Hi, one for you. A public utility is about to tender for machines to wash its solar panels, on flat roofs and ground tables. Crews do it with poles now, which is slow and puts people near roof edges. We want to bid a remote-controlled robot that drives over the glass and washes it. Plan for 100 a year. Price counts in the scoring, but so do the stated figures, so aim for the middle of the market.

It has to wash 700 m² an hour on straight runs and last 3.5 hours on a charge. Panels tilt up to 10 degrees and are wet, and their clamps stand up to 10 mm above the glass. Keep the average pressure on the glass under 20 kPa. When one end hangs past a panel's edge, nothing may drop over it. Water comes through a hose with a G1/4 male end, at up to 4 bar and no more than 10 l/min. The hose can pull with 60 N, and the robot mustn't drive over it whichever way it turns. Electrics to IP65, please, and it works in full sun at 40 °C.

Two people carry it up, so 35 kg at most, and it must fit a van rack 1.1 m long, 0.95 m wide and 0.4 m high. The operator stands up to 25 m away. If the signal is lost, everything stops and the robot stays where it is on the slope. The utility's own crew must be able to change what wears on site with hand tools, and the tender will ask how.

---

**What the slope, hose and glass ask for**

At the 35 kg limit, a 10 degree slope pulls back with 35 × 9.81 × sin 10° = 60 N. The hose adds 60 N, so the drive must push 120 N before rolling and brush drag. A lighter machine has less grip: at 31 kg the pull is 53 + 60 = 113 N on 300 N of weight, which needs a friction coefficient of at least 0.38 on wet glass. That makes a large, soft contact more important than power.

**Tracks rather than wheels**

Four wheels, each with a contact patch 20 mm long and 75 mm wide, would press with 343 / (4 × 20 × 75) = 57 kPa. Two tracks put ten pads of 58 × 75 mm on the glass. Their grooves take about 30% of that area, which still leaves 13 kPa with the hose's 60 N on top. Three road rollers a side spread the load between the pulleys.

The belts are bought: toothed polyurethane, 1,080 mm long, with a guide rib and sixteen hollow rubber pads. Different track speeds steer the robot.

**A brush at each end**

One roller brush would be cheaper. But the robot would have to turn at the end of each row, and a head of about 5 kg at one end would move the balance point by some 80 mm on tracks with 350 mm between pulleys. Two equal heads balance, wash twice per pass and work in both directions. The machine is the same after half a turn, so most pieces serve both ends.

Each brush sweeps 765 mm. The drive pulley moves the belt 380 mm a turn, so 50 rpm gives 19 m/min, and 0.765 × 19 × 60 = 872 m²/h.

A motor in line with each brush, at diagonally opposite corners, would make the robot 2 × (388 + 112) = 1,000 mm wide, too much for the rack. The motor therefore lies above the hood and drives through a 1:1 toothed belt. Overall width is 836 mm.

**Heads that float but can't fall**

A rigid head would press its bristles 10 mm deeper onto every clamp. A free one would rest about 13 N m / 0.275 m = 47 N on its bristles and drop at a panel's edge. At a friction coefficient of 0.4 that weight alone costs 47 × 0.4 × 0.068 = 1.3 N m per brush, which the battery can't spare.

So each head pivots upward freely, and tails behind its pivots bear on polyurethane buffers that carry its weight. The bristles bend by 5 mm. The buffers sit on eccentric pins that raise or lower the brush by about 6.5 mm as it wears.

A tail fixed to its arm would meet the glass as the head is raised. Each tail therefore stops on a peg after 26 degrees and the head goes on alone to 82.5. A sprung pawl locks the head at 25 degrees for a brush change, and holds it again when upright. This costs extra plates, sleeves and slots.

**Drive torque and bearings**

Each track has a 60 W brushless gearmotor with a power-off brake, rated at 6 N m. On the belt's 60.5 mm pitch radius that is 99 N a track, 198 N in all against the 120 N and some 75 N of drag. Each brush motor gives 1.8 N m against an estimated 0.5 N m.

The pulleys are overhung so that a belt slips on from outside. A spring behind each idler sets about 440 N. At the 12 N m peak the slack run still keeps (440 − 198) / 2 = 121 N. A fixed idler would let the tension climb as acetal and aluminium warm. After 2 mm of recoil a solid shoulder stops the idler, so the belt can't jump teeth.

At that point, with about 600 N on the belt, the drive's outer bearing carries 600 × 75.5 / 37.5 = 1.2 kN, under half a 6002's static rating. The 15 mm stainless shaft sees 600 × 38 / 331 = 69 MPa, or 138 if its shoulder doubles it; 304 bears some 240 in fatigue. The gearmotor's own shaft carries only torque.

**Keeping the hose off the tracks**

A fitting on an end wall could let the hose fall in front of a track in a turn. Instead an arm turns endlessly on a central mast and carries the hose 371 mm out. With 60 N hanging there, the moment is 22 N m, and the stem at its 17 mm bearing seat sees 48 MPa, under a quarter of 304's 205 at yield. A flat elbow on top keeps the height at 360 mm.

Water divides under the mast into two unbroken tubes, which cross the bay without a joint near the battery and feed a spray bar on each head. Eight tips of 0.8 l/min at 3 bar use 6.4 l/min, or 7.4 at 4 bar. A strainer in the coupling protects them.

**Battery, wiring and stopping**

Cleaning draws an estimated 130 W: tracks 60, brushes 52, brakes 13 and logic 5. A hose that pulls 60 N all the time adds 48 W, and a 20 Ah pack would then last only 0.9 × 504 / 178 = 2.5 h. So the pack has 42 cells, in seven staggered rows of six, and holds 25.2 V × 30 Ah = 756 Wh. At 146 mm high it still clears the shut hatch, through which it lifts out.

The control board has its own gasketed box, with slit grommets that let cables out with their plugs on. The brush motors' cables leave the body through glands, and the head sensors' through welded tubes. Loss of radio, or the remote's stop, opens a relay that cuts all four motors and sets the track brakes. Sensors do the same when a head is lifted about 16 degrees.

**Made without tooling**

At 100 a year, moulds and dies would not pay for themselves. The body, hoods, arms and covers are laser-cut 5052 aluminium, folded, TIG-welded and powder-coated. This asks for flat facets, bend radii and weldable seams. Holes that must line up are finished after welding.

Shafts, pins and the pawl parts are stainless. Track pulleys are turned and milled acetal, screwed to aluminium hubs so that the plastic carries neither key nor bearing. Only the arm's swelling cowl is nylon powder printed, as its shape doesn't suit folding. Rolling bearings, screws, nozzles, hatch latches and brush segments are catalogue items.

**Assembly and service**

The welded body comes first, then tensioners, drives, pulleys, belts and guards. Board and battery follow. The heads are built on the bench and pinned on, then the stops, bridge, hatches and hose arm.

A brush drops out after one screw at each end. A track belt takes longer: the heads are pinned to its guard, so they come off first, then the guard and its spacers, and the idler is drawn back. Nozzle caps are quarter-turn bayonets, reached by pulling off the water tube, easing the bar's two clamps and rolling it outward. Flaps peel off their tape.

**Verdict on the brief**

- Area: met, 872 m²/h on straight runs against 700.
- Running time: not shown. 0.9 × 756 / 178 = 3.8 h with the hose pulling 60 N all the time is close to the 3.5 asked, on estimated draws; to be tested, especially uphill. A mean above 194 W needs a larger pack.
- Slope: drive force to be tested. At 31 kg, slope and hose pull with 53 + 60 = 113 N, and an estimated 75 N of drag makes 188 N of the 198 N rated. Grip at 0.38 on wet glass is to be tested too.
- Clamps: with the brushes set lowest, rigid parts clear the glass by about 27 mm. The rubber flaps then hang only about 4 mm above it and must bend over a clamp; the ride to be tested.
- Pressure: met with all ten pads down, 13 kPa average of the 20 allowed. Missed with four past an edge, at 22; the edge sensors must stop the tracks sooner.
- Panel edge: met by the head stops; as the buffers give, a brush sinks 0.15 × 275 / 43 = 1 mm, and its bristles straighten by 5. Missed for the robot itself, which no sensor keeps from driving off an edge; that is left to the operator. It could fall on someone: sensors ahead of the tracks and outside them must stop them where the glass ends, with the stopping distance downhill to be worked out.
- Hose: G1/4, 60 N and flow met (7.4 of 10 l/min); the soft tubes' rating for 4 bar in the bay's heat is to be checked; the arm holds the hose's end outside the tracks, but slack hose lying in the robot's path could still be driven over. A spring reel must come with the robot and stand at the source: it draws in the slack with 30 N, which leaves 30 N for the hose's drag over the roof. This is to be tested.
- IP65: the bought electrical units are rated so; the board's box is to be tested. Missed at the battery's SB50 plug, which is unsealed: a sealed connector must replace it. The bay round them is only splash-proof and drained.
- 40 °C in sun: to be tested. The body has no vents, so the drives cut back when the bay passes 55 °C.
- Mass: met, 31 kg of 35 by a piece-by-piece estimate.
- Size: met, 966 × 836 × 360 mm in 1,100 × 950 × 400.
- Radio: 25 m to be tested, as the aerial works through the sealed slot between roof and hatch.
- Signal loss: motors cut and brakes set; holding on wet glass to be tested with the grip. Missed for the water, which runs on until it is shut off at its source, as there is no valve on board. A normally closed valve at the source must be held open by radio from the robot's stop relay, over a range to be tested; there is no room for one under the mast, and no wire can follow the turning arm.
- Service on site: brushes and nozzles met with hand tools; a belt change, with the heads off, to be tested.
- Price: not costed; to be worked out before the bid. The head latches and sliding tails are where I would look first for savings.

**What keeps it off the roof**

The edge sensors, water valve, hose reel and sealed battery connector aren't yet in the model that follows. All four hold up its release, as do the reel's test and the grip test, since braked tracks can still slide.

design.py (build123d, millimetres) builds the pieces and their assembly, and ends with product, the parts list, where each made piece names the folder of its shop programs. Its other words: bodies: what moves as one, the first standing still; joins: how the copies of a body hold; joints: a tree, each at 0 in the pose drawn; stops: copies that meet at the end of a range; couples: gears, screws, belts and cables; followers: pushed along until they touch; rolls: how it runs on the floor; springs: their two ends; order: each copy with the way it comes from, and how far; show: about six seconds of the product at work; along: threaded on before the wire is fixed; yearly: how many are made in a year; spec: the ratings, loads, sizes and flows of such a product; drives: what moves each axis; harnesses: wires and cables with their ends, holds and runs, cut to length. Part 1 of 4:

FILE: design.py
"""Tracked solar panel cleaner with two roller brushes. X is travel; the robot is the same after half a turn about its mast."""
from functools import cache, partial
from math import acos, asin, atan2, cos, degrees, hypot, pi, radians, sin, tan

from build123d import *


# Body: a welded tub with a faceted roof and leaning shoulders
BODY_X, BODY_Y, ROOF_Y, SHOULDER_DROP = 246, 178, 140, 28
FLOOR_Z, FLOOR_CHAMFER = 32, 23
CROWN_X, CROWN_Z, KNEE_X, BROW_X, NOSE_Z = 31, 236, 175, 222, 131
SLOPE_ANGLE, RAMP_ANGLE = 9, 42
WALL_T, SKIN_T, COVER_T = 3, 2, 1.5
KNEE_Z = CROWN_Z - (KNEE_X - CROWN_X) * tan(radians(SLOPE_ANGLE))
BROW_Z = KNEE_Z - (BROW_X - KNEE_X) * tan(radians(RAMP_ANGLE))
RAMP_L = hypot(BROW_X - KNEE_X, KNEE_Z - BROW_Z)
NOSE_ANGLE = degrees(atan2(BROW_Z - NOSE_Z, BODY_X - BROW_X))
INNER_Y, DECK_Z = BODY_Y - WALL_T, FLOOR_Z + SKIN_T
WINDOW_UP, WINDOW_DOWN, WINDOW_Y = 131, 50, 120  # from the knee, along the roof
SEAL_W, SEAL_SET, SEAL_WALL = 8, 1.5, 1.5
CROWN_PLATE, CROWN_PLATE_Y, WEEP_PITCH, WEEP_D = (54, 82, 6), 97.5, (420, 320), 5
GLAND_Y, GLAND_Z, GLAND_D, GLAND_PITCH, GLAND_L, CABLE_D, PARKING_Y = 153, 113, 16, 1.5, 20, 7, 62
APRON_Z, APRON_H, APRON_T, APRON_SCREW_YS = 85, 80, 2, (-165, -55, 55, 165)
HANDLE_X, HANDLE_Z, GRIP_OUT, GRIP_UP, GRIP_D, GRIP_L = 72.5, 177, 33, 12, 20, 130
BLANK_X, BLANK_Z, BLANK_PITCH, BLANK_L, BLANK_SPAN, BLANK_CORNER = 124, 167, 44, 67, (-9, 13), 7
RIB_X, RIB_DEEP, RIB_KNEE, RIB_TOP, RIB_NOTCH = 124, 30, 110, 186, 21
CLIP_H, TUBE_D = 8, 8
DIVE_Y, DIVE_ANGLE, DIVE_SLOT, DIVE_LIP = 106, 35, (34, 14), (2, 1.2)  # where a water tube dives through the roof
OUTFALL_AT, OUTFALL_D, OUTFALL_BORE, OUTFALL_LIP = (57, -1), 20, 16, (24, 1.2)  # where it comes out of the shoulder

# Hatches
HATCH_LIFT, HATCH_Y, HATCH_SKIRT, HATCH_OVER, SKIRT_NIP = 12, 142, 11, 15, 2.5
HATCH_T, HATCH_LUG_T, HATCH_LUG_L, HATCH_LUG_R = 1.5, 4, 30, 4.5
NOTCH_DEEP, NOTCH_Y, NOTCH_MOUTH, HATCH_OPENS = 15, 65, 79, 143.5  # open, it lies with its latch's wing on the spray pipe
HINGE_OVER, HINGE_LIFT, HINGE_D, HINGE_L, LUG_R, ROOF_LUG_T, LUG_GAP = 10.5, 5.3, 4, 12, 3.9, 5, 0.5
HINGE_Y, HINGE_BORE = HATCH_Y + LUG_GAP - HINGE_L, HINGE_D + 0.2
BROW_TURN = radians(NOSE_ANGLE - RAMP_ANGLE)
ROOF_LUG_H = HINGE_LIFT * cos(BROW_TURN) + HINGE_OVER * sin(BROW_TURN)
LOCK_UP, LOCK_STRIP, LOCK_PAD, LOCK_PAD_Y, LOCK_ROSE = 118, 11, (17, 20), 46, 22
FINGER_X, FINGER_Y, FINGER_W, FINGER_SCREW_X = -21, 14, 8, -10.5
LOCK_SCREWS = [(x, s * y) for x, y in ((FINGER_SCREW_X, FINGER_Y), (0, LOCK_PAD_Y)) for s in (-1, 1)]
LOCK_FLANGE, WING_HUB, WING_L, WING_SPAN, WING_T = (18, 3), 13, 50, (7, 22), 3.5
LOCK_D, LOCK_PITCH, LOCK_FLATS, LOCK_L, SPINDLE_D, SPINDLE_FLATS, LOCK_TURN = 12, 1, 10.6, 10, 8, 6, 90
CAM_REACH, CAM_W, CAM_T, CAM_DROP = 22, 14, 2.5, HATCH_LIFT + SKIN_T

# Tracks: T10 belts, 1080 long, on pulleys of 38 teeth
TRACK_PITCH, TRACK_TEETH, TOOTH_H, BELT_BACK = 10, 38, 2.5, 2.5
PULLEY_X, PULLEY_R, TRACK_Y, TRACK_W = 175, 59.5, 184, 75
GAP_DEEP, GAP_FLANK, GAP_TIP, GAP_ROOT = 3.8, 20, 0.6, 3.05  # straight flanks at the belt's own angle; below them the floor is round, not flat as in DIN 7721
GUIDE_W, GUIDE_H = 6, 4  # K6 tracking guide
GUIDE_FLANK, GUIDE_ROOT = (TRACK_W - GUIDE_W - 1) / 2, 2 * (PULLEY_R - GUIDE_H) - 1
PAD_L, PAD_T, PADS, PAD_CELLS, TREAD_PITCH, TREAD_GROOVE = 58, 14, 16, 5, 13, 1.4
AXLE_Z = PULLEY_R + BELT_BACK + PAD_T
PITCH_R = TRACK_TEETH * TRACK_PITCH / 2 / pi
PAD_PITCH = (4 * PULLEY_X + TRACK_TEETH * TRACK_PITCH) / PADS
HUB_IN, HUB_OUT, DISH_R, DISH_FLOOR_R = 16, 65, 54, 22  # from the pulley's inner face
RIM_SPAN, DRUM_R, NAVE_R, NAVE_Z, WEB_Z = (TRACK_W + 0.5, TRACK_W + 2.5), PULLEY_R - TOOTH_H, 27, 69, 63
SPOKES, SPOKE_W, POCKET_IN, POCKET_OUT, POCKET_CORNER = 8, 9, 30, 51, 6.5
FIN_W, FIN_TOP, BAY_OUT, BAY_CORNER = 3, 74, 53, 3.5  # the rib on each spoke, and the bays between the ribs
ROLLER_XS, ROLLER_D, ROLLER_HUB, ROLLER_BORE, ROLLER_W, ROLLER_NECK = (-64, 0, 64), 60, 22, 12.2, 12, 7
ROLLER_Z = PAD_T + BELT_BACK + TOOTH_H + ROLLER_D / 2
GUARD_Y, GUARD_T, GUARD_TOP, GUARD_R, GUARD_X, GUARD_END, GUARD_LOW = 263, 4, 103, 330, 110, 118, 45
GUARD_OUT, AXLE_D, AXLE_L = GUARD_Y + GUARD_T, 12, GUARD_Y - BODY_Y
GUARD_W = AXLE_L - 1
AXLE_HEX, AXLE_HEX_L, SPACER_D, SPACER_HEX, SPACER_HEX_L = 10, 5, 19, 17, 4
AXLE_SPOTS = [(x, ROLLER_Z) for x in ROLLER_XS]

# Track drive and idler, on 6002 bearings and, at the motor, a 6804
SHAFT_D, BEARING_D, BEARING_W, RING_D, SLEEVE_D, SLEEVE_L = 15, 32, 9, 20.4, 20, 12
HOUSING_Y, HOUSING_D, NOSE_D, NOSE_Y, HOUSING_PCD, SHOULDER_D = 140, 62, 40, 196, 52, 28
HUB_Y, HUB_END = TRACK_Y + HUB_IN, TRACK_Y + HUB_OUT
DRIVE_BEARING_Y, INNER_BEARING_Y, INNER_BEARING_W, INNER_RING_D, SHAFT_COLLAR = HUB_Y - SLEEVE_L - BEARING_W, 142.5, 7, 23.8, (22, 2)
HUB_FLANGE_D, HUB_FLANGE_T, HUB_PCD, HUB_TAP, DRIVE_HUB_D, IDLER_HUB_D = 60, 4, 48, 14, 26, 38
SHAFT_Y, SHAFT_END = HOUSING_Y - 5, HUB_END - 0.5
KEY_W, KEY_L, KEY_Y, KEY_SINK, KEYWAY_TO = 5, 32, 219, 3, 9.8  # DIN 6885
MOTOR_D, MOTOR_PCD, MOTOR_PILOT, MOTOR_SHAFT, MOTOR_PLATE_T = 42, 35, 22, 10, 8
TRACK_MOTOR_SHAFT, MOTOR_KEY, MOTOR_KEY_L, MOTOR_KEYWAY_TO, CHIP_HOLE, CHIP_Z = 12, 4, 16, 7.8, 5, 17  # DIN 6885
TRACK_MOTOR_L, TRACK_GEAR_L, BRUSH_MOTOR_L, BRUSH_GEAR_L = 150, 58, 112, 42
MOTOR_Y, SOCKET_DEEP = HOUSING_Y - MOTOR_PLATE_T, 20
FLANGE_D, FLANGE_T, SPIGOT_D, LINER_T, LINER_PLAY = 44, 5, 20, 1.5, 0.3  # the liners are faced to thickness; the play takes up the scatter of the wall's sheet
SLACKEN, TIGHTEN = 14, 3  # the idler's travel; the belt's guide needs 12.6 of it to pass over both rims
SLIDER_SPAN, SLIDER_W, SLIDER_T, LINER_PIN_X = (-28, 58), 30, 15, 35
SLIDER_Y = INNER_Y - LINER_PLAY - LINER_T
SPRING_WIRE, SPRING_D, SPRING_COILS, SPRING_FREE, SPRING_L, RECOIL = 3.2, 17, 5, 35.5, 30, 2  # about 80 N/mm: 440 N as set, 600 N on the recoil stop
SEAT_T, SEAT_GUIDE, SEAT_PILOT, SEAT_PILOT_L, JACK_SEAT = 4, 10, 6, 14, 3
SEAT_X = PULLEY_X + SLIDER_SPAN[0] - SPRING_L
JACK_X, JACK_W, JACK_L, JACK_PITCH, JACK_SCREW_L = 86, 12, 30, 17, 45
JACK_OFF = INNER_Y - SLIDER_Y + SLIDER_T / 2
WASHER_T, CORD_D, CORD_SEAT_D, CORD_SEAT_L = 3, 1, 16.6, 1.3

# Head pivots and depth stops
PIVOT_X, PIVOT_Z, STOP_X, STOP_Z, STOP_SCREW_UP = 105, 57, 62, 72, 15
STOP_THROW, STOP_PIN_D = 1, 14  # the stop pins are eccentrics, drawn at mid travel: they raise or lower the brush by 6.5
SPACER_SPOTS = [(s * PIVOT_X, PIVOT_Z) for s in (-1, 1)]
HEAD_RANGE = [0, 82.5]  # from its working place, with the tails under the stops, until its arms lean, past the dead centre, on the same stops
ARM_Y, ARM_T, TAIL_T, BOSS_PITCH, BOSS_HOLE = 277, 6, 4, 29, 4.2
BUSH_D, BUSH_BORE, BUSH_FLANGE, BUSH_PLAY, SECTOR_T = 25, 20, 30, 0.3, 4
ARM_END = [(81, 85), (85, 31)]
TAIL_OUTLINE, TAIL_BOSS_R = [(PIVOT_X, 69.7), (20, 55.5), (20, 40), (60, 29), (PIVOT_X, 29)], 28
TAIL_DROP, TAIL_LAG = 26, 57  # a tail turns with its head until it rests on a peg, 4.7 above the glass; its slots let the head go on alone
TAIL_PLAY, TAIL_SLEEVE_D, HEEL_ANGLE, HEEL_R, HEEL_W, REST_R, REST_BOSS_R = 0.4, 6, 41, 32.5, 6, 30.6, 6
SLOTS, SLOT_W, SLOT_FIRST, SLOT_LAST = 9, 7.5, (150, 63, 35), (285, 89, 58)  # x, z, length
PIVOT_HEAD, STOP_HEAD, STOP_PIN_L, BUFFER_D, STOP_BLOCK_T = (24, 3), (20, 3), 14, 19, 4
PIVOT_SHANK, PIVOT_SOCKET, STOP_SPIGOT, STOP_PLAY, NUT_PLATE_W, NUT_PLATE_T = 14, 14, 10, 0.05, 20, 5
ARM_OUT, SECTOR_Y = ARM_Y + ARM_T, ARM_Y - TAIL_T - TAIL_PLAY - SECTOR_T
JOURNAL_L = ARM_OUT - PIVOT_HEAD[1] - GUARD_OUT
PIVOT_CAP, CAP_STEM_L, PIVOT_WELL = (21, 1.5), 5.5, (11, 13.5)

# Head latches and sensors, behind the arms
LATCH_LIFT, RATCHET_LIFT, CUT_OUT_LIFT = 25, 79, 16  # the head is locked for a change of brush; held upright; and stops the motors
SECTOR_R, GATE_R, LOBE_R, LOBE_SPAN, TOOTH_R, TOOTH_W, TOOTH_PLAY = 24.5, 28, 32.5, 25, 20.5, 6, 0.6
LATCH_ANGLE, PAWL_AT, PAWL_SWING = 31, (23, -30), 19  # the tooth's direction from the head's pivot; the pawl's pivot, along and across that; its travel
PAWL_T, PAWL_BORE, PAWL_HUB, PAWL_PLAY, PAWL_SPIGOT, PAWL_PIN_L, PAWL_PIN_HEAD = 4, 10, 16, 0.3, 8, 8.3, (17, 1)
PAWL_BODY = [(6, 24), (4, 14), (-4, 6), (8, 0), (17, 24), (15, 33), (7, 34), (3, 30)]  # about its pivot, from the tooth's root round to its back
THUMB_ANGLE, THUMB_L, THUMB_W, HOOK_R, HOOK_HOLE, PEG_D, PEG_L = -20, 42, 8, 20, 1.5, 4, 12
GUARD_EAR = [(-106, 47), (-106, 76), (-160, 60), (-148, 35), (-130, 35)]
COIL_WIRE, COIL_D, COIL_PITCH, COIL_LEG, COIL_HOOK, COIL_BEND, COIL_PRELOAD = 1.2, 14, 1.3, 16, 6, 2, 25  # 0.1 N m on the pawl
SENSOR_ANGLE, SENSOR_R, SENSOR_D, SENSOR_PITCH, SENSOR_L, SENSOR_GAP = 128, 28.5, 8, 1, 30, 1
SENSOR_TUBE_D, SENSOR_TUBE_L, SENSOR_TAP = 12, 81, 22

# Brush heads, about the brush's axis and leaning toward the body
BRUSH_X, BRUSH_R, HEAD_LEAN = 380, 68, 9  # free, the bristles reach 5 further; all are drawn at the radius to which the glass bends them
HOOD_CORNERS = [(-90, -7), (-72, 55), (-30, 86), (30, 86), (72, 55), (90, -7)]
HOOD_Y, HOOD_TOP, END_T, END_CHIN = 385, HOOD_CORNERS[2][1], 3, 32
END_OUT = HOOD_Y + END_T
COVER_X, COVER_TOP, COVER_LOW, COVER_IN, COVER_OUT, COVER_EDGE, COVER_BROW = 30, 134, -32, 200, 418, 12, 16
SOCKET_Y, SOCKET_T, COVER_SCREW_Z, COVER_SCREW_Y, COVER_PLAY = COVER_IN + 2, 6, 111, 395, 0.7
PLUG_REACH, PLUG_TAIL, PLUG_DROOP = 36, 34, 12
SOCKET_L, CUP_D, CUP_WALL, CUP_SPAN = 17, 20, 1.9, (14, 30)  # behind the socket's flange
BRUSH_MOTOR_Z, BELT_PITCH, BELT_TEETH, BELT_W, BELT_PULLEY_R, BELT_PULLEY_Y = 110, 5, 20, 9, 15.35, 391  # HTD 5M, 320 long
BELT_PULLEY_L, SET_SCREW_Z, FLAT_W, LUG_T = 19, 15.5, 6, 3
SLIDE, SLIDE_PITCH, SLIDE_DOWN, SLIDE_UP = (54, 41, 5), (45, 14), 2, 1
UNIT_PITCH, UNIT_HOLE, UNIT_BOLT, UNIT_T, UNIT_L, UNIT_TURN = 53, 7, 6, 6.5, 18.5, 40  # flange bearing KFL002
CORE_D, CORE_WALL, CORE_Y, CROSS_Y, CROSS_D, CROSS_L = 40, 1.5, 349, 343.3, 4, 45  # 5.5 of room at each end takes up the welded hood's scatter
PLUG_L, COLLAR_L, COLLAR_CUT, COLLAR_FLAT, BRUSH_SCREW_Y, DOGS, DOG_L = 20, 12, 12.5, 14, 355, 14, 8
SEGMENTS, SEGMENT_L, SEGMENT_D, TUFT_RINGS, TUFTS, STRAND_ROOT, STRAND_TIP = 5, 126, 46, 6, 22, 1.8, 3
END_SEGMENT_L, END_RINGS, END_RING_PITCH, END_SPLAY = 30, 4, 5, (-2, 51)  # the tips of its first and last ring, from its middle
STUB_Y = CORE_Y + 0.5
FLAP_T, FLAP_HEM, TAPE_T, TAPE_W = 1.5, (93, -70), 2, 50
FLAP_SPAN = (-TAPE_W / 2 - 2, TAPE_W / 2 + 10)
TAPE_SEAMS, HEM_SEAM, SEAM_W = (4, 50), 6, 0.3  # from the upper edge, and from the hem
PIPE_D, PIPE_WALL, PIPE_Y, PIPE_UP, PORT_D, JET_SLOT = 20, 1.5, 369, 49, 7, (28, 10)
NOZZLE_YS, CAP_TURN, POST_YS, POST_D, POST_L = (-354, -118, 118, 354), 12, (-236, 236), 14, 30
TIP_D, TIP_REACH, ORIFICE_REACH = 9, 47.5, 46  # from the pipe's axis
PIPE_CAP_IN, PIPE_CAP_OUT, FLUSH_PLUG_L = 9, 2, 7
INLET_Y, INLET_TURN, INLET_D, INLET_L, INLET_SPIGOT, INLET_BORE, FITTING_L = -165, 42, 15, 17, 9, 6, 17
PLATE_Y, PLATE_L, PLATE_W, PLATE_T = -295, 105, 52, 0.5
PORT_G18, PORT_G14 = (9.73, 0.907, 8.8, 8), (13.16, 1.337, 11.8, 11)  # ISO 228 pipe threads: diameter, pitch, core, depth
G18, G18_PITCH = PORT_G18[:2]

# Mast and hose arm
BRIDGE_X, BRIDGE_Z, BRIDGE_YS, BRIDGE_SCREW_X, BRIDGE_SCREW_Y = 25, 259, (46, 66, 88), 17, 79
TEE_DROP, TEE_REACH = 11, 19
STEM_FLANGE, STEM_CORNER, STEM_FLANGE_T, STEM_PITCH, STEM_D, STEM_BORE = 38, 5, 4, 27, 25, 7
MAST_Z, MAST_H, MAST_D, MAST_BEARING_D, MAST_BEARING_W, MAST_SHOULDER_D = 289, 45, 38, 26, 5, 19.6
MAST_SHAFT, MAST_BORE, STEM_OVER, CIRCLIP_D, CIRCLIP_T, CIRCLIP_GROOVE = 17, 23, 3, 16.2, 1, 1.1  # DIN 471
STEM_TOP = MAST_Z + MAST_H + STEM_OVER
BOOM_Z, BOOM_D, BOOM_WALL, BOOM_L, BOOM_ANGLE, BOOM_SLOT_X, BOOM_SLOT_L, BOOM_SLOT_W = 311, 25, 2, 345, 63, 110, 70, 11
COUPLING_OUT, COUPLING_HEX, COUPLING_HEX_L, ELBOW_UP, ELBOW_REACH, ELBOW_D = 26, 22, 9, 15, 28, 16
COWL_ROWS = [(29, 41), (55, 36), (81, 27), (107, 18), (133, 11), (159, 7)]  # along the boom, and how high the middle of its round ridge lies
COWL_RIDGE, COWL_WALL, COWL_PLAY, COWL_SCOOP, COWL_SCREW_X = 6.5, 1.2, 0.3, (22, 54, 17), 60  # the scoop: its height, how far it reaches, its width
COUPLING_IN, COUPLING_D, COUPLING_SCREW, COUPLING_TAP, COUPLING_DRILL, COUPLING_BORE = 27, BOOM_D - 2 * BOOM_WALL - 0.3, 9, 5, 6.2, 4.5
STRAINER_D, STRAINER_L, STRAINER_ROOM, STRAINER_Z = 8, 14, 10, COUPLING_OUT - PORT_G14[3] - 3 * PORT_G14[1]

# Bay
BOARD_Y, BOARD_L, BOARD_W, BOARD_T, STANDOFF_L = -55, 150, 124, 1.6, 10
BOARD_Z = FLOOR_Z + STANDOFF_L
BOARD_HOLES = [(x, y) for y in (-57, 57, 0) for x in (-70, 70)]
PILLAR_SPOTS = BOARD_HOLES[:4]
HEADER_X, HEADER_PITCH, DRIVER_X, HEAT_PAD = 44, 38, 56.5, (14, 25)
BOARD_PLUGS = {"J1": (-1, 0), "J2": (-1, 1), "J3": (1, 0), "J4": (1, 1), "J5": (-1, -1), "J6": (1, -1)}  # the board's end, and the row there
MOTOR_PLUGS = ("J2", "J3", "J4", "J5")
SENSOR_PLUGS, SENSOR_PLUG_AT, SENSOR_SLOT_X, SENSOR_CABLE_D = ("J7", "J8"), (23, 48), 48, 3.5  # for the right head, and after half a turn for the left
BATTERY_CABLE_D, RECEIVER_CABLE_D, GROMMET_SLOT, PILLAR_L, GASKET_T, GASKET_W, GASKET_SQUEEZE = 9, 5, 20, 75, 5, 7.5, 1.6
BOX_X, BOX_Y, LID_OVER = BOARD_L / 2 + 1 + SKIN_T, BOARD_W / 2 + 1 + SKIN_T, 3
LID_Z = BOARD_Z + BOARD_T + PILLAR_L + SKIN_T
BOX_H = LID_Z - SKIN_T - GASKET_T + GASKET_SQUEEZE - DECK_Z
BRACKET_L, BRACKET_W, BRACKET_H, BRACKET_FOOT, BRACKET_PITCH = 160, 96, 42, 18, (90, 116)
RECEIVER, RECEIVER_PITCH, AERIAL_SPOT, AERIAL_L = (120, 80, 36), (30, 64), (54, 16), 75
BATTERY, BATTERY_X, BATTERY_Y, TRAY_H, MAT_T, STRAP_W, STRAP_T, STRAP_Y = (150, 92, 146), -128, 70, 34, 3, 25, 1.5, 20
TRAY_X, TRAY_Y, STRAP_Z, MAT_W, MAT_Y = BATTERY[0] / 2 + 2 + COVER_T, BATTERY[1] / 2 + 1 + COVER_T, TRAY_H - 10, 12, 39
OUTLET, OUTLET_Y, BAIL = (37, 48, 17), -30, (110, 12, 34)
BATTERY_Z = DECK_Z + COVER_T + MAT_T
MOUNT_H = 4.5

COARSE = {3: 0.5, 4: 0.7, 5: 0.8, 6: 1, 8: 1.25}
CLEAR, SUNK_M4, SUNK_M6 = {3: 3.4, 4: 4.5, 5: 5.5, 6: 6.6, 8: 8.4}, 9, 13.44
TAP_DEEP = {3: 7, 4: 10, 5: 15, 6: 11}
CLINCH = {4: (5.4, 7.9, 2), 5: (6.4, 8.7, 2), 6: (8.7, 11, 4)}  # hole, body, height
PRESS, HUB_PRESS = 0.01, 0.02  # how much smaller a bearing's seat is, and one that turns under its load
UP, DOWN = (Align.CENTER, Align.CENTER, Align.MIN), (Align.CENTER, Align.CENTER, Align.MAX)
PAIR = (-1, 1)


# Frames

def near(x, y, z):
    """A place y toward the -Y side, its own Z pointing out on that side."""
    return Plane((x, -y, z), (1, 0, 0), (0, -1, 0)).location


def far(x, y, z):
    """A place y toward the +Y side, its own Z pointing out on that side."""
    return Plane((x, y, z), (1, 0, 0), (0, 1, 0)).location


def facet(a, b):
    """The middle of a face that runs along Y between the corners a and b, with Z outward."""
    return Pos((a[0] + b[0]) / 2, 0, (a[1] + b[1]) / 2) * Rot(0, degrees(atan2(a[1] - b[1], b[0] - a[0])), 0)


def spot(place, x=0, y=0, z=0):
    return (place * Pos(x, y, z)).position


def way(place, x=0, y=0, z=1):
    return spot(place, x, y, z) - spot(place)


FLIP = Rot(180, 0, 0)
SLOPE = Pos(KNEE_X, 0, KNEE_Z) * Rot(0, SLOPE_ANGLE, 0)
RAMP = Pos(KNEE_X, 0, KNEE_Z) * Rot(0, RAMP_ANGLE, 0)
SHOULDER = RAMP * Pos(0, -(ROOF_Y + BODY_Y) / 2, -SHOULDER_DROP / 2) * Rot(degrees(atan2(SHOULDER_DROP, BODY_Y - ROOF_Y)), 0, 0)
OUTFALL, DIVE = SHOULDER * Pos(OUTFALL_AT), Pos(0, -DIVE_Y, CROWN_Z)
DIVE_BORE = Pos(0, 0, -SKIN_T / 2) * Rot(90 + DIVE_ANGLE, 0, 0)
HINGE = RAMP * Pos(RAMP_L + HINGE_OVER, 0, HINGE_LIFT)
LOCK = SLOPE * Pos(-LOCK_UP, 0, HATCH_LIFT)
END_WALL = Plane.YZ.offset(BODY_X).location
GLAND = END_WALL * Pos(GLAND_Y, GLAND_Z)
BLANKS = [near(s * BLANK_X, BODY_Y, BLANK_Z) * Rot(0, 0, -s * SLOPE_ANGLE) for s in PAIR]
HEAD = Pos(BRUSH_X, 0, BRUSH_R) * Rot(0, -HEAD_LEAN, 0)
SPRAY, FLANK = facet(*HOOD_CORNERS[3:5]), facet(*HOOD_CORNERS[4:6])
PIPE = HEAD * SPRAY * Pos(0, 0, PIPE_UP)
INLET = Pos(0, INLET_Y, 0) * Rot(0, -90 - INLET_TURN, 0) * Pos(0, 0, PIPE_D / 2)
SOCKET = HEAD * near(0, -SOCKET_Y, BRUSH_MOTOR_Z) * Rot(0, 0, PLUG_DROOP)
BOOM = Pos(0, 0, BOOM_Z) * Rot(0, 0, BOOM_ANGLE)
ELBOW = BOOM * Pos(0, 0, STEM_TOP - BOOM_Z)
ARM_FITTING = BOOM * Pos(BOOM_L - COUPLING_IN, 0) * Rot(0, -90, 0)
LID = Pos(0, BOARD_Y, LID_Z)
WALL_MOUNT = near(172, -INNER_Y, 122)
PACK = Pos(BATTERY_X, BATTERY_Y, BATTERY_Z)
SLOT_LEVEL = Pos(0, BOARD_Y, DECK_Z + BOX_H - GROMMET_SLOT / 2)
ENTRIES = {ref: SLOT_LEVEL * Pos(s * (BOX_X - SKIN_T / 2), row * HEADER_PITCH) * Rot(0, 0, 90 - 90 * s) for ref, (s, row) in BOARD_PLUGS.items()}
ENTRIES |= {ref: SLOT_LEVEL * Rot(0, 0, turn) * Pos(BOX_Y - SKIN_T / 2, -SENSOR_SLOT_X) for ref, turn in zip(SENSOR_PLUGS, (90, 270))}
PIVOT = Pos(PIVOT_X, PIVOT_Z)
BOSS_SPOTS = [spot(PIVOT * Rot(0, 0, HEAD_LEAN), i * BOSS_PITCH / 2, j * BOSS_PITCH / 2) for i in PAIR for j in PAIR]
REST_SPOT = spot(PIVOT * Rot(0, 0, HEEL_ANGLE + TAIL_DROP), REST_R, PEG_D / 2)
SENSOR_SPOT = spot(PIVOT * Rot(0, 0, SENSOR_ANGLE), SENSOR_R)
LATCHED = PIVOT * Rot(0, 0, LATCH_ANGLE) * Pos(PAWL_AT)
TOOTH = [Vector(TOOTH_R, y) - Vector(PAWL_AT) for y in (0, -TOOTH_W)]


def pawl_lift(radius):
    """How far the pawl has turned out of its notch when its tooth's face rides on that radius."""
    return degrees(atan2(-PAWL_AT[1], PAWL_AT[0]) - acos((radius - TOOTH[0].X) / hypot(*PAWL_AT)))


PAWL_RIDES = round(pawl_lift(SECTOR_R), 1)
PAWL = LATCHED * Rot(0, 0, -PAWL_RIDES)
PAWL_BACK = Vector(PAWL_BODY[4]) - Vector(PAWL_BODY[3])
PEG_SPOT = spot(LATCHED * Rot(0, 0, -PAWL_SWING), *(Vector(PAWL_BODY[3]) + PAWL_BACK * 0.4 + PAWL_BACK.normalized().rotate(Axis.Z, -90) * PEG_D / 2))


def pawl_coil():
    """The torsion spring, whose fixed leg runs along Y: the angle at which it stands, the angle that it is wound through, and the length of its hooked leg."""
    peg = PEG_SPOT - spot(PAWL)
    start = degrees(atan2(peg.Y, peg.X) - acos((COIL_D + COIL_WIRE + PEG_D) / 2 / peg.length))
    leg = acos(COIL_D / 2 / HOOK_R)
    return start, 720 + start - (LATCH_ANGLE - PAWL_RIDES + THUMB_ANGLE + degrees(leg)), HOOK_R * sin(leg)


COIL = near(spot(PAWL).X, -GUARD_OUT - PAWL_T - PAWL_PLAY - COIL_PITCH / 2, spot(PAWL).Y) * Rot(0, 0, pawl_coil()[0])


# Sketches and features that many pieces use

def outline(corners, plane=Plane.XY, radius=0):
    with BuildSketch(plane) as sketch:
        with BuildLine():
            Polyline(*corners, close=True)
        make_face()
        if radius:
            fillet(sketch.vertices(), radius)
    return sketch.sketch


def symmetric(corners):
    """An outline's corners from those on its +X side."""
    return corners + [(-x, y) for x, y in corners[::-1]]


def half_section(corners):
    """The half section of a turned piece from (diameter, z) corners; a third number chamfers that corner."""
    with BuildSketch(Plane.XZ) as sketch:
        add(outline([(d / 2, z) for d, z, *_ in corners]))
        for d, z, size in (c for c in corners if len(c) == 3):
            chamfer(sketch.vertices().sort_by_distance((d / 2, z, 0))[0], size)
    return sketch.sketch


def tapped(d, deep=None):
    """Blind tapped holes at the current places, drilled three pitches deeper than the thread."""
    deep = deep or TAP_DEEP[d]
    Cylinder(d / 2, deep, align=DOWN, mode=Mode.SUBTRACT)
    Cylinder((d - COARSE[d]) / 2, deep + 3 * COARSE[d], align=DOWN, mode=Mode.SUBTRACT)


def port(size, bore, mouth, sense=-1):
    """The corners of a tapped port, from its mouth in to the bore that goes on behind the drill's point."""
    d, pitch, core, deep = size
    drilled = deep + 3 * pitch
    return [(d, mouth + sense * z) for d, z in ((d, 0), (d, deep), (core, deep), (core, drilled), (bore, drilled + 0.3 * (core - bore)))]


def trimmed(corners, origin, inward):
    """What is left of a convex outline on the inward side of a line."""
    kept = []
    for a, b in zip(corners, corners[1:] + corners[:1]):
        p, q = (a - origin).dot(inward), (b - origin).dot(inward)
        kept += [a] * (p >= 0) + ([a + (b - a) * (p / (p - q))] if p * q < 0 else [])
    return kept


def folded(facets, t, inside, beside=(), seam=None, radius=None):
    """Sheet of thickness t behind facets that look away from the point inside. Each facet is bent from the first one that it borders.
    Every other edge that it shares, also with the facets of the pieces beside it, is a seam."""
    loops = [[Vector(p) for p in corners] for corners in (*facets, *beside)]
    middles = [sum(loop, Vector()) / len(loop) for loop in loops]
    normals = [(loop[1] - loop[0]).cross(loop[2] - loop[1]).normalized() for loop in loops]
    normals = [n if n.dot(m - Vector(inside)) > 0 else -n for n, m in zip(normals, middles)]
    own, radius, seam = range(len(facets)), radius or t, seam or t
    edges = {(i, j): both for i in own for j in range(len(loops)) if i != j and len(both := [p for p in loops[i] if p in loops[j]]) == 2}
    bends = [(min(j for j in own if (i, j) in edges), i) for i in own[1:]]
    flats, lines, solids = loops[:len(facets)], {}, []
    for (i, j), (a, b) in edges.items():
        inward = normals[i].cross(b - a).normalized()
        inward *= 1 if inward.dot(middles[i] - a) > 0 else -1
        ridge, lean = normals[i].dot(middles[j] - a) < 0, tan(radians(normals[i].get_angle(normals[j])) / 2)
        back = (radius + t * ridge) * lean if (i, j) in bends or (j, i) in bends else t * lean + 0.1 if j in own else seam * lean
        flats[i], lines[i, j] = trimmed(flats[i], a + inward * back, inward), (a + inward * back, inward, ridge)
    for i, j in bends:
        (a, b), (start, _, ridge) = edges[i, j], lines[i, j]
        along = (b - a).normalized()
        spans = [[(p - a).dot(along) for p in flats[m] if abs((p - lines[m, n][0]).dot(lines[m, n][1])) < 1e-6] for m, n in ((i, j), (j, i))]
        relief = [t / 2 * (sum(end in loops[k] for k in own) > 2) for end in (a, b)]
        p, q = start + along * (max(map(min, spans)) + relief[0]), start + along * (min(map(max, spans)) - relief[1])
        edge = Face(Wire.make_polygon([p, q, q - normals[i] * t, p - normals[i] * t]))
        axis = Axis(p + normals[i] * (-radius - t if ridge else radius), normals[i].cross(normals[j]))
        solids.append(Solid.revolve(edge, normals[i].get_angle(normals[j]), axis))
    solids += [Solid.extrude(Face(Wire.make_polygon(flat)), normal * -t) for flat, normal in zip(flats, normals)]
    return solids[0].fuse(*solids[1:]).clean()


def strip(corners, y0, y1):
    """Facets from y0 to y1 between (x, z) corners."""
    return [[(a[0], y0, a[1]), (b[0], y0, b[1]), (b[0], y1, b[1]), (a[0], y1, a[1])] for a, b in zip(corners, corners[1:])]


def mirrored(corners, x=1, y=1):
    return [(x * p[0], y * p[1], p[2]) for p in corners]


def across(corners):
    """A facet from its corners on the +Y side."""
    return corners + mirrored(corners[::-1], y=-1)


def lengthwise(corners):
    """A facet from its corners on the +X side."""
    return corners + mirrored(corners[::-1], x=-1)


@cache
def ring(outside, bore, length):
    with BuildPart() as part:
        Cylinder(outside / 2, length, align=UP)
        Hole(bore / 2)
    return part.part


# Body

def over_roof(lift, y):
    """Crown and knee of a surface that lies lift above the roof."""
    return [(CROWN_X + lift * tan(radians(SLOPE_ANGLE / 2)), y, CROWN_Z + lift),
            tuple(spot(SLOPE, lift * tan(radians((RAMP_ANGLE - SLOPE_ANGLE) / 2)), y, lift))]


@cache
def body_facets():
    """The outside of the body: the facets of the floor pan, of the roof, and of the +Y side wall."""
    ramp_end = KNEE_Z - (BODY_X - KNEE_X) * tan(radians(RAMP_ANGLE))
    drop = SHOULDER_DROP / cos(radians(RAMP_ANGLE))
    (crown, knee), (wall_crown, wall_knee) = over_roof(0, ROOF_Y), over_roof(-SHOULDER_DROP, BODY_Y)
    brow, corner = (BROW_X, ROOF_Y, BROW_Z), (BODY_X, BODY_Y, ramp_end - drop)
    nose = (BODY_X, ROOF_Y + (BODY_Y - ROOF_Y) * (ramp_end - NOSE_Z) / drop, NOSE_Z)
    chin, heel = (BODY_X, BODY_Y, FLOOR_Z + FLOOR_CHAMFER), (BODY_X - FLOOR_CHAMFER, BODY_Y, FLOOR_Z)
    ends = lambda *facets: [mirrored(f, x=s) for f in facets for s in PAIR]
    pan = [across(lengthwise([heel])), *ends(across([heel, chin]), across([chin, corner, nose]))]
    roof = [across(lengthwise([crown])), *ends(across([crown, knee]), across([knee, brow]), across([brow, nose]))]
    wall = [lengthwise([heel, chin, corner, wall_knee, wall_crown]), lengthwise([wall_crown, crown]),
            *ends([wall_crown, wall_knee, knee, crown], [wall_knee, corner, nose, brow, knee])]
    return pan, roof, wall


def window(grow):
    """The hatch opening, cut square to each of the two facets that it crosses."""
    with BuildPart() as part:
        for place, start, end in ((SLOPE, -WINDOW_UP - grow, 25), (RAMP, -25, WINDOW_DOWN + grow)):
            with BuildSketch(Plane(place)):
                with Locations(((start + end) / 2, 0)):
                    RectangleRounded(end - start, 2 * (WINDOW_Y + grow), 8 + grow)
            extrude(amount=18, both=True)
    return part.part


def make_floor_pan():
    pan, roof, wall = body_facets()
    with BuildPart() as part:
        add(folded(pan, SKIN_T, (0, 0, AXLE_Z), roof + wall + [mirrored(f, y=-1) for f in wall]))
        with Locations(END_WALL, Rot(0, 0, 180) * END_WALL):
            with Locations((GLAND_Y, GLAND_Z)):
                Hole(GLAND_D / 2 + 0.2, SKIN_T)
            with Locations(*[(y, APRON_Z) for y in APRON_SCREW_YS]):
                Hole(CLINCH[4][0] / 2, SKIN_T)
        with Locations((0, BOARD_Y, DECK_Z)), Locations(*BOARD_HOLES):
            Hole(4.2 / 2, SKIN_T)  # clinch standoffs M3
        with Locations((0, 0, DECK_Z)), GridLocations(*WEEP_PITCH, 2, 2):
            Hole(WEEP_D / 2, SKIN_T)  # lets out what falls in at an open hatch
    return part.part


def make_roof():
    pan, roof, wall = body_facets()
    with BuildPart() as part:
        add(folded(roof, SKIN_T, (0, 0, AXLE_Z), pan + wall + [mirrored(f, y=-1) for f in wall]))
        opening = window(0)
        with PolarLocations(0, 2):
            add(opening, mode=Mode.SUBTRACT)
        with Locations((0, 0, CROWN_Z)):
            with GridLocations(2 * BRIDGE_SCREW_X, 2 * BRIDGE_SCREW_Y, 2, 2):
                Hole(CLEAR[4] / 2, SKIN_T)
        with BuildSketch(*both(DIVE)):
            SlotOverall(*DIVE_SLOT, rotation=90)
        extrude(amount=-SKIN_T, mode=Mode.SUBTRACT)
    return part.part


def make_crown_plate():
    """Leads the hose's pull from a foot of the bridge to the side wall, under the thin roof"""
    with BuildPart() as part:
        with BuildSketch():
            RectangleRounded(*CROWN_PLATE[:2], 3)
            with Locations((0, BRIDGE_SCREW_Y - CROWN_PLATE_Y)), GridLocations(2 * BRIDGE_SCREW_X, 0, 2, 1):
                Circle(4 / 2, mode=Mode.SUBTRACT)
            with Locations((0, DIVE_Y + 2 - CROWN_PLATE_Y)):
                SlotOverall(DIVE_SLOT[0] + 10, DIVE_SLOT[1] + 6, rotation=90, mode=Mode.SUBTRACT)  # room for the roof's grommet and its tube
        extrude(amount=CROWN_PLATE[2])
    return part.part


def make_side_wall():
    pan, roof, wall = body_facets()
    with BuildPart() as part:
        add(folded([mirrored(f, y=-1) for f in wall], WALL_T, (0, 0, AXLE_Z), pan + roof, seam=SKIN_T))
        with BuildSketch(Plane.XZ.offset(INNER_Y)):
            with Locations((-PULLEY_X, AXLE_Z)):
                Circle(NOSE_D / 2 + 0.15)
                with PolarLocations(HOUSING_PCD / 2, 4, 45):
                    Circle(CLEAR[5] / 2)
            with Locations((PULLEY_X + (TIGHTEN - SLACKEN) / 2, AXLE_Z)):
                SlotCenterToCenter(TIGHTEN + SLACKEN, SPIGOT_D + 0.3)
            with Locations((JACK_X, AXLE_Z)), GridLocations(0, JACK_PITCH, 1, 2):
                Circle(CLEAR[4] / 2)
            with Locations(*AXLE_SPOTS, *SPACER_SPOTS):
                Circle(5 / 2)  # clinch studs M5
            with Locations(*[(s * HANDLE_X, HANDLE_Z) for s in PAIR]):
                Circle(CLINCH[6][0] / 2)
            with Locations((-SENSOR_SPOT.X, SENSOR_SPOT.Y)):
                Circle(SENSOR_TUBE_D / 2 + 0.1)
        extrude(amount=WALL_T, mode=Mode.SUBTRACT)
        with Locations(*BLANKS), GridLocations(BLANK_PITCH, 0, 2, 1):
            Hole(CLINCH[5][0] / 2, WALL_T)
        with Locations(OUTFALL):
            Hole(OUTFALL_D / 2, WALL_T)
    return part.part


def make_wall_rib():
    """Stiffens the wall beside a pulley, from the floor up to the shoulder. The track's spring passes through its notch"""
    with BuildPart() as part:
        with BuildSketch():
            add(outline([(0, DECK_Z + 4), (4, DECK_Z), (RIB_DEEP, DECK_Z), (RIB_DEEP, RIB_KNEE), (RIB_DEEP / 3, RIB_TOP), (0, RIB_TOP)]))
            with Locations((0, AXLE_Z)):
                SlotCenterToCenter(2 * JACK_OFF, RIB_NOTCH, mode=Mode.SUBTRACT)
        extrude(amount=WALL_T / 2, both=True)
    return part.part


def make_blanking_plate():
    """A flat oblong over a pair of accessory threads in the wall."""
    with BuildPart() as part:
        with BuildSketch():
            add(outline(symmetric([(BLANK_L / 2, y) for y in BLANK_SPAN]), radius=BLANK_CORNER))
            with GridLocations(BLANK_PITCH, 0, 2, 1):
                Circle(CLEAR[5] / 2, mode=Mode.SUBTRACT)
        extrude(amount=SKIN_T)
    return part.part


def make_handle():
    with BuildPart() as part:
        with Locations((0, GRIP_UP, GRIP_OUT)):
            Cylinder(GRIP_D / 2, GRIP_L, rotation=(0, 90, 0))
        fillet(part.edges().filter_by(GeomType.CIRCLE), 4)
        for s in PAIR:
            leg = outline([(-8, 0), (8, 0), (GRIP_UP + 8, GRIP_OUT), (GRIP_UP - 8, GRIP_OUT)], Plane.YZ.offset(s * (GRIP_L / 2 - 7.5)))
            extrude(leg, amount=6.5, both=True)
            with BuildSketch():
                with Locations((s * (HANDLE_X - 6), 0)):
                    SlotCenterToCenter(12, 18)
                with Locations((s * HANDLE_X, 0)):
                    Circle(CLEAR[6] / 2, mode=Mode.SUBTRACT)
            extrude(amount=5)
    return part.part


def make_apron():
    with BuildPart() as part:
        with BuildSketch():
            with Locations((0, 8 - APRON_H / 2)):
                RectangleRounded(2 * INNER_Y, APRON_H, 2)
            with Locations(*[(y, 0) for y in APRON_SCREW_YS]):
                Circle(CLEAR[4] / 2, mode=Mode.SUBTRACT)
        extrude(amount=APRON_T)
    return part.part


@cache
def grommet(bore):
    """Opens round a cable that has its plug, and slides down into a slot of the board's wall; its slit is drawn shut"""
    with BuildPart() as part:
        with Locations((0, 0, GROMMET_SLOT / 2)):
            Box(SKIN_T, GROMMET_SLOT + 1.4, GROMMET_SLOT + 0.7, align=DOWN)  # the slot squeezes it
            with GridLocations(SKIN_T + 3, 0, 2, 1):
                Box(3, GROMMET_SLOT + 6, GROMMET_SLOT + 3, align=DOWN)
        with Locations(Rot(0, 90, 0)):
            Hole(bore / 2)
    return part.part


def make_roof_grommet():
    """Grips a water tube that passes the roof at a slant."""
    lip, thick = DIVE_LIP
    with BuildPart() as part:
        with BuildSketch():
            SlotOverall(*DIVE_SLOT, rotation=90)
        extrude(amount=-SKIN_T)
        with BuildSketch(Plane.XY, Plane.XY.offset(-SKIN_T - thick)):
            SlotOverall(*[size + 2 * lip for size in DIVE_SLOT], rotation=90)
        extrude(amount=thick)
        with Locations(DIVE_BORE):
            Hole(TUBE_D / 2)
    return part.part


def make_wall_grommet():
    """A water tube runs loosely through it, so that a raised head draws the tube's slack out of the bay."""
    lip, thick = OUTFALL_LIP
    half = [(OUTFALL_D, 0), (lip, 0), (lip, thick, 0.6), (OUTFALL_BORE, thick, 1.8)]
    with BuildPart() as part:
        revolve(half_section(half + [(d, -WALL_T - z, *edge) for d, z, *edge in half[::-1]]), Axis.Z)
    return part.part


def make_gland():
    """Fitted from inside, with its lock nut outside."""
    with BuildPart() as part:
        revolve(half_section([(0, -8), (GLAND_D, -8, 0.8), (GLAND_D, 7), (18.5, 7), (18.5, GLAND_L, 3), (0, GLAND_L)]), Axis.Z)
        flats = hexagon(19, 4)
        with Locations((0, 0, 0), (0, 0, 8)):
            add(flats)
        Hole(CABLE_D / 2)
    return part.part


def make_gland_nut():
    with BuildPart() as part:
        add(hexagon(22, 5))
        Hole(GLAND_D / 2)
    return part.part


def make_clip():
    with BuildPart() as part:
        Box(16, 16, 2, align=UP)
        Box(7, 6, CLIP_H, align=UP)
        with Locations(Pos(0, 0, CLIP_H) * Rot(0, 90, 0)):
            Cylinder(TUBE_D / 2 + 1.5, 7)
            Hole(TUBE_D / 2 + 0.1)
    return part.part


# Hatches

def hatch_blank():
    low, tip = HATCH_LIFT - HATCH_SKIRT, RAMP_L + HATCH_OVER
    start = -(KNEE_X - CROWN_X) / cos(radians(SLOPE_ANGLE))
    on = lambda place, x, z: tuple(spot(place, x, HATCH_Y, z))
    front, front_low, end = on(SLOPE, start, HATCH_LIFT), on(SLOPE, start, low), on(RAMP, tip, HATCH_LIFT)
    knee, knee_low = over_roof(HATCH_LIFT, HATCH_Y)[1], over_roof(low, HATCH_Y)[1]
    skirts = [[front, knee, knee_low, front_low], [knee, end, on(RAMP, tip, low + SKIRT_NIP), on(RAMP, tip - SKIRT_NIP, low), knee_low]]
    with BuildPart() as part:
        add(folded([across([front, knee]), across([knee, end]), across([front, front_low]), *[mirrored(f, y=s) for f in skirts for s in PAIR]], HATCH_T, (LOCK_UP, 0, NOSE_Z)))
        notch = outline([(tip, -NOTCH_MOUTH), (tip, NOTCH_MOUTH), (tip - NOTCH_DEEP, NOTCH_Y), (tip - NOTCH_DEEP, -NOTCH_Y)], Plane(RAMP).offset(HATCH_LIFT))
        extrude(notch, amount=2 * HATCH_T, both=True, mode=Mode.SUBTRACT)
        with Locations(LOCK):
            Hole(LOCK_D / 2 + 0.25, 2 * HATCH_T)
            with Locations(*LOCK_SCREWS):
                Hole(CLEAR[3] / 2, 2 * HATCH_T)
    return part.part


def make_hatch():
    """Folded from aluminium sheet like the body. The corners of its skirt are welded shut and dressed before it is coated."""
    with BuildPart() as part:
        add(hatch_blank())
        with Locations(*[HINGE * side(0, HATCH_Y, 0) for side in (near, far)]):
            Hole(HINGE_BORE / 2, HINGE_L)
    return part.part

def make_hatch_lug():
    """Welded under the hatch"""
    foot, r = HATCH_LIFT - HATCH_T - HINGE_LIFT, HATCH_LUG_R
    with BuildPart() as part:
        with BuildSketch(Plane.XZ):
            Circle(r)
            Polygon((0, -r), (r, 0), (r, foot), (r - HATCH_LUG_L, foot), (r - HATCH_LUG_L, 0), align=None)
            Circle(HINGE_BORE / 2, mode=Mode.SUBTRACT)
        extrude(amount=HATCH_LUG_T / 2, both=True)
    return part.part


def make_hatch_seal():
    """A sponge lip strip of C section, 15 high, as the shut hatch presses it down by a third"""
    high = HATCH_LIFT - HATCH_T + SEAL_WALL / 2
    with BuildPart() as part:
        for wall, mode in ((0, Mode.ADD), (SEAL_WALL, Mode.SUBTRACT)):
            band = [*over_roof(wall, 0), spot(RAMP, RAMP_L, 0, wall), spot(RAMP, RAMP_L, 0, high - wall), *over_roof(high - wall, 0)[::-1]]
            with BuildPart(mode=mode):
                extrude(outline([(x, z) for x, _, z in band], Plane.XZ), amount=ROOF_Y, both=True)
                add(window(SEAL_SET + SEAL_W - wall), mode=Mode.INTERSECT)
        add(window(SEAL_SET), mode=Mode.SUBTRACT)
    return part.part


def make_roof_lug():
    """Its foot stands back, so that the hatch's tip swings through under the hinge."""
    with BuildPart() as part:
        with BuildSketch(Plane.XZ):
            Circle(LUG_R)
            Polygon((-8, -ROOF_LUG_H), (-0.5, -ROOF_LUG_H), (-0.5, 0), (-3.4, 1.8), align=None)
            Circle(3 / 2, mode=Mode.SUBTRACT)
        extrude(amount=ROOF_LUG_T / 2, both=True)
    return part.part


def make_hinge_screw():
    return screw(3, ROOF_LUG_T, [(3, 0), (HINGE_D, 0), (HINGE_D, HINGE_L), (7, HINGE_L), (7, HINGE_L + 2.5, 0.4)], 2)


def double_d(d, flats, plane=Plane.XY):
    with BuildSketch(plane) as sketch:
        Circle(d / 2)
        Rectangle(2 * d, flats, mode=Mode.INTERSECT)
    return sketch.sketch


def make_latch_plate():
    """Keeps the latch's body from turning, and spreads the cam's pull over the thin hatch; its two fingers reach out over the seal."""
    with BuildPart() as part:
        with BuildSketch():
            Rectangle(LOCK_STRIP, 2 * LOCK_PAD_Y)
            Circle(LOCK_ROSE / 2)
            with GridLocations(0, 2 * LOCK_PAD_Y, 1, 2):
                RectangleRounded(*LOCK_PAD, 2)
            with GridLocations(0, 2 * FINGER_Y, 1, 2):
                RectangleRounded(-FINGER_X, FINGER_W, 3, align=(Align.MAX, Align.CENTER))
            add(double_d(LOCK_D + 0.2, LOCK_FLATS + 0.2), mode=Mode.SUBTRACT)
            with Locations(*LOCK_SCREWS):
                Circle(CLEAR[3] / 2, mode=Mode.SUBTRACT)
        extrude(amount=COVER_T)
    return part.part


def make_latch_body():
    """The fixed part of a quarter-turn latch. The wing's dog runs between the ends of the recess in its flange"""
    (flange, thick), bore = LOCK_FLANGE, SPINDLE_D + 0.06
    with BuildPart() as part:
        revolve(half_section([(0, COVER_T), (flange, COVER_T), (flange, COVER_T + thick, 1), (0, COVER_T + thick)]), Axis.Z)
        extrude(double_d(LOCK_D, LOCK_FLATS, Plane.XY.offset(COVER_T)), amount=-COVER_T - LOCK_L)
        Hole(bore / 2)
        with BuildSketch(Plane.XY.offset(COVER_T + thick)):
            Circle(WING_HUB / 2 - 0.3)
            with Locations((-1, -1)):
                Rectangle(flange, flange, align=Align.MIN, mode=Mode.INTERSECT)
        extrude(amount=-2, mode=Mode.SUBTRACT)
    return part.part


def make_latch_wing():
    """The latch's spindle with its pierced wing, by which the hatch is also lifted."""
    seat, (low, top), foot = COVER_T + LOCK_FLANGE[1], WING_SPAN, 0.2 - CAM_DROP - CAM_T
    with BuildPart() as part:
        revolve(half_section([(0, -CAM_DROP), (LOCK_FLATS, -CAM_DROP), (LOCK_FLATS, -LOCK_L - 0.05), (SPINDLE_D, -LOCK_L - 0.05), (SPINDLE_D, seat), (WING_HUB, seat),
                              (WING_HUB, low + 2.5, 1), (0, low + 2.5)]), Axis.Z)
        with Locations((0, 0, seat)):
            Box(WING_HUB / 2 - 0.6, 2, 1.8, align=(Align.MIN, Align.CENTER, Align.MAX))
        with BuildSketch(Plane.YZ):
            add(outline(symmetric([(WING_L / 2, low), (WING_L / 2, low + 4), (4, top)]), radius=1.5))
            add(outline([(WING_L / 3, low + 3), (0, top - 2.5), (-WING_L / 3, low + 3)], radius=1), mode=Mode.SUBTRACT)
        extrude(amount=WING_T / 2, both=True)
        extrude(double_d(SPINDLE_D, SPINDLE_FLATS, Plane.XY.offset(foot)), amount=CAM_T)
        with Locations(Pos(0, 0, foot) * FLIP):
            tapped(4)
    return part.part


def make_latch_cam():
    """Turns under the rim of the roof's window; its ramps draw the hatch down onto the seal"""
    with BuildPart() as part:
        with BuildSketch():
            with Locations((CAM_W / 2, 0)):
                RectangleRounded(CAM_REACH + CAM_W / 2, CAM_W, 5, align=(Align.MAX, Align.CENTER))
            add(double_d(SPINDLE_D + 0.1, SPINDLE_FLATS + 0.1), mode=Mode.SUBTRACT)
        extrude(amount=-CAM_T)
        for s in PAIR:
            ramp = outline([(s * CAM_W / 2, 0), (s * CAM_W / 2, 1 - CAM_T), (s * 3, 0)], Plane.YZ.offset(-CAM_W / 2))
            extrude(ramp, amount=CAM_REACH, dir=(-1, 0, 0), mode=Mode.SUBTRACT)
    return part.part


# Tracks

def round_belt(length, radius, half):
    """The place on the pulleys' centre line that faces that length along a belt's pitch line, from the start of its upper run, with Y outward."""
    lap, length = divmod(length, 2 * half + pi * radius)
    return Rot(0, 0, 180 * lap) * Pos(min(length - half, half), 0) * Rot(0, 0, -degrees(max(length - 2 * half, 0) / radius))


def toothed_belt(half, radius, pitch, teeth, back, tooth, width):
    high, root, tip = tooth
    with BuildPart() as part:
        with BuildSketch():
            SlotCenterToCenter(2 * half, 2 * (radius + back))
            SlotCenterToCenter(2 * half, 2 * radius, mode=Mode.SUBTRACT)
            with Locations(*[round_belt(k * pitch, teeth * pitch / 2 / pi, half) for k in range(round(4 * half / pitch) + teeth)]):
                Polygon((-tip / 2, radius - high), (tip / 2, radius - high), (root / 2, radius + 0.1), (-root / 2, radius + 0.1), align=None)
        extrude(amount=width)
    return part.part


def make_track_belt():
    with BuildPart() as part:
        add(toothed_belt(PULLEY_X, PULLEY_R, TRACK_PITCH, TRACK_TEETH, BELT_BACK, (TOOTH_H, 5.3, 3.5), TRACK_W))
        with BuildSketch(Plane.XY.offset((TRACK_W - GUIDE_W) / 2)):
            SlotCenterToCenter(2 * PULLEY_X, 2 * PULLEY_R + BELT_BACK)
            SlotCenterToCenter(2 * PULLEY_X, 2 * (PULLEY_R - GUIDE_H), mode=Mode.SUBTRACT)
        extrude(amount=GUIDE_W)
    return part.part


def tread():
    """Three sets of grooves that leave triangles."""
    with BuildSketch(Plane(far(0, AXLE_Z + 1, TRACK_W / 2))) as sketch:
        with Locations(*[Rot(0, 0, turn) for turn in (0, 60, 120)]), GridLocations(TREAD_PITCH, 0, 7, 1):
            Rectangle(TREAD_GROOVE, 2 * TRACK_W)
    return sketch.sketch


def make_track_pad():
    with BuildPart() as part:
        with BuildSketch():
            with Locations((0, AXLE_Z - PAD_T / 2)):
                Rectangle(PAD_L, PAD_T)
            with Locations((0, AXLE_Z - PAD_T / 2 - 1)), GridLocations(11, 0, PAD_CELLS, 1):
                Rectangle(8, 7.5, mode=Mode.SUBTRACT)
        extrude(amount=TRACK_W)
        extrude(tread(), amount=-1 - TREAD_GROOVE, mode=Mode.SUBTRACT)
    return part.part


def make_bent_pad():
    """The same pad as it lies round a pulley."""
    seat = AXLE_Z - PAD_T
    flare = 2 * AXLE_Z * tan(PAD_L / seat / 2)
    with BuildPart() as grooves:
        extrude(tread(), amount=-PAD_T)
        Cylinder(AXLE_Z - TREAD_GROOVE, 4 * TRACK_W, mode=Mode.SUBTRACT)
    with BuildPart() as part:
        with BuildSketch():
            Circle(AXLE_Z)
            Circle(seat, mode=Mode.SUBTRACT)
            Polygon((0, 0), (flare, 2 * AXLE_Z), (-flare, 2 * AXLE_Z), align=None, mode=Mode.INTERSECT)
            with PolarLocations(AXLE_Z - PAD_T / 2 - 1, PAD_CELLS, 70, 40, endpoint=True):
                Rectangle(7.5, 8.5, mode=Mode.SUBTRACT)
        extrude(amount=TRACK_W)
        add(grooves.part, mode=Mode.SUBTRACT)
    return part.part


def between_spokes(inside, outside, spoke, corner):
    with BuildSketch() as sketch:
        Circle(outside)
        Circle(inside, mode=Mode.SUBTRACT)
        apex, flare = spoke / 2 / sin(pi / SPOKES), PULLEY_R * tan(pi / SPOKES)
        Polygon((0, apex), (flare, apex + PULLEY_R), (-flare, apex + PULLEY_R), align=None, mode=Mode.INTERSECT)
        fillet(sketch.vertices(), corner)
    return sketch.sketch


def pulley_pocket():
    return between_spokes(POCKET_IN, POCKET_OUT, SPOKE_W, POCKET_CORNER)


def pulley_bay():
    return between_spokes(NAVE_R, BAY_OUT, FIN_W, BAY_CORNER)


def pulley_teeth():
    middle, lean = PULLEY_R - GAP_DEEP + GAP_ROOT, radians(GAP_FLANK)
    foot = Vector(cos(lean), -sin(lean)) * GAP_ROOT
    flank = [foot, foot + Vector(sin(lean), cos(lean)) * GAP_DEEP]
    with BuildSketch() as sketch:
        Circle(PULLEY_R)
        with PolarLocations(0, TRACK_TEETH), Locations((0, middle)):
            Circle(GAP_ROOT, mode=Mode.SUBTRACT)
            Polygon(*flank, *[(-p.X, p.Y) for p in flank[::-1]], align=None, mode=Mode.SUBTRACT)
        fillet([v for edge in sketch.edges().filter_by(GeomType.LINE) for v in edge.vertices() if hypot(v.X, v.Y) > middle], GAP_TIP)
    return sketch.sketch


def pulley_blank(bore, inboard):
    """A dished drum with a smooth rim outside the belt's edge; inboard: its radius on the body's side of the belt's guide.
    Its hub stands 0.5 proud of its floor, so that the axle's screw clamps only metal."""
    seat, floor, (back, face) = HUB_IN + HUB_FLANGE_T, HUB_OUT - 0.5, RIM_SPAN
    drum = [(2 * inboard, 0), (2 * inboard, GUIDE_FLANK), (GUIDE_ROOT, GUIDE_FLANK), (GUIDE_ROOT, TRACK_W - GUIDE_FLANK), (2 * DRUM_R, TRACK_W - GUIDE_FLANK), (2 * DRUM_R, back)]
    dish = [(2 * DISH_R + 3, face), (2 * DISH_R, FIN_TOP), (2 * NAVE_R - 2, NAVE_Z), (2 * DISH_FLOOR_R, NAVE_Z, 0.5), (2 * DISH_FLOOR_R, floor)]
    with BuildPart() as part:
        revolve(half_section([(HUB_FLANGE_D + 2, seat), (2 * DISH_R, 0), *drum, (2 * PULLEY_R, back), (2 * PULLEY_R, face, 0.6), *dish, (bore, floor, 0.5), (bore, seat, 0.8)]), Axis.Z)
    return part.part


def track_pulley(blank):
    """Eight windows between spokes that carry raised ribs; it is screwed to its hub's flange."""
    pocket, bay = pulley_pocket(), pulley_bay()
    with BuildPart() as part:
        add(blank)
        for opening, floor in ((pocket, 0), (bay, WEB_Z)):
            with BuildSketch(Plane.XY.offset(floor)):
                with PolarLocations(0, SPOKES):
                    add(opening)
            extrude(amount=RIM_SPAN[1], mode=Mode.SUBTRACT)
        with Locations(Pos(0, 0, HUB_IN + HUB_FLANGE_T) * FLIP), PolarLocations(HUB_PCD / 2, 4):
            tapped(4, HUB_TAP)
    return part.part


def make_drive_pulley():
    """Its T10 teeth lie inboard of the belt's guide, 19 of them in mesh."""
    teeth = pulley_teeth()
    with BuildPart() as part:
        add(track_pulley(pulley_blank(DRIVE_HUB_D, PULLEY_R)))
        with BuildSketch():
            Circle(AXLE_Z)
            add(teeth, mode=Mode.SUBTRACT)
        extrude(amount=GUIDE_FLANK, mode=Mode.SUBTRACT)
    return part.part


def make_idler_pulley():
    """A smooth drum, on which the belt's teeth ride."""
    return track_pulley(pulley_blank(IDLER_HUB_D, DRUM_R))


def pulley_hub(d, bore):
    """A flanged hub for a pulley of that bore; bore: the corners of its own bore, from the outer end inward"""
    barrel, length = d - 0.05, HUB_OUT - HUB_IN
    with BuildPart() as part:
        revolve(half_section([(HUB_FLANGE_D, 0, 0.5), (HUB_FLANGE_D, HUB_FLANGE_T, 0.5), (barrel, HUB_FLANGE_T), (barrel, length, 0.5), *bore]), Axis.Z)
        with Locations(FLIP), PolarLocations(HUB_PCD / 2, 4):
            CounterSinkHole(CLEAR[4] / 2, SUNK_M4 / 2, counter_sink_angle=90)
    return part.part


def make_drive_hub():
    with BuildPart() as part:
        add(pulley_hub(DRIVE_HUB_D, [(SHAFT_D, HUB_OUT - HUB_IN, 0.5), (SHAFT_D, 0, 0.5)]))
        Box(KEYWAY_TO, KEY_W, TRACK_W, align=(Align.MIN, Align.CENTER, Align.MIN), mode=Mode.SUBTRACT)
    return part.part


def make_idler_hub():
    end, seat = HUB_OUT - HUB_IN, BEARING_D - HUB_PRESS
    return pulley_hub(IDLER_HUB_D, [(seat, end, 0.5), (seat, end - BEARING_W), (SHOULDER_D, end - BEARING_W), (SHOULDER_D, BEARING_W), (seat, BEARING_W), (seat, 0, 0.5)])
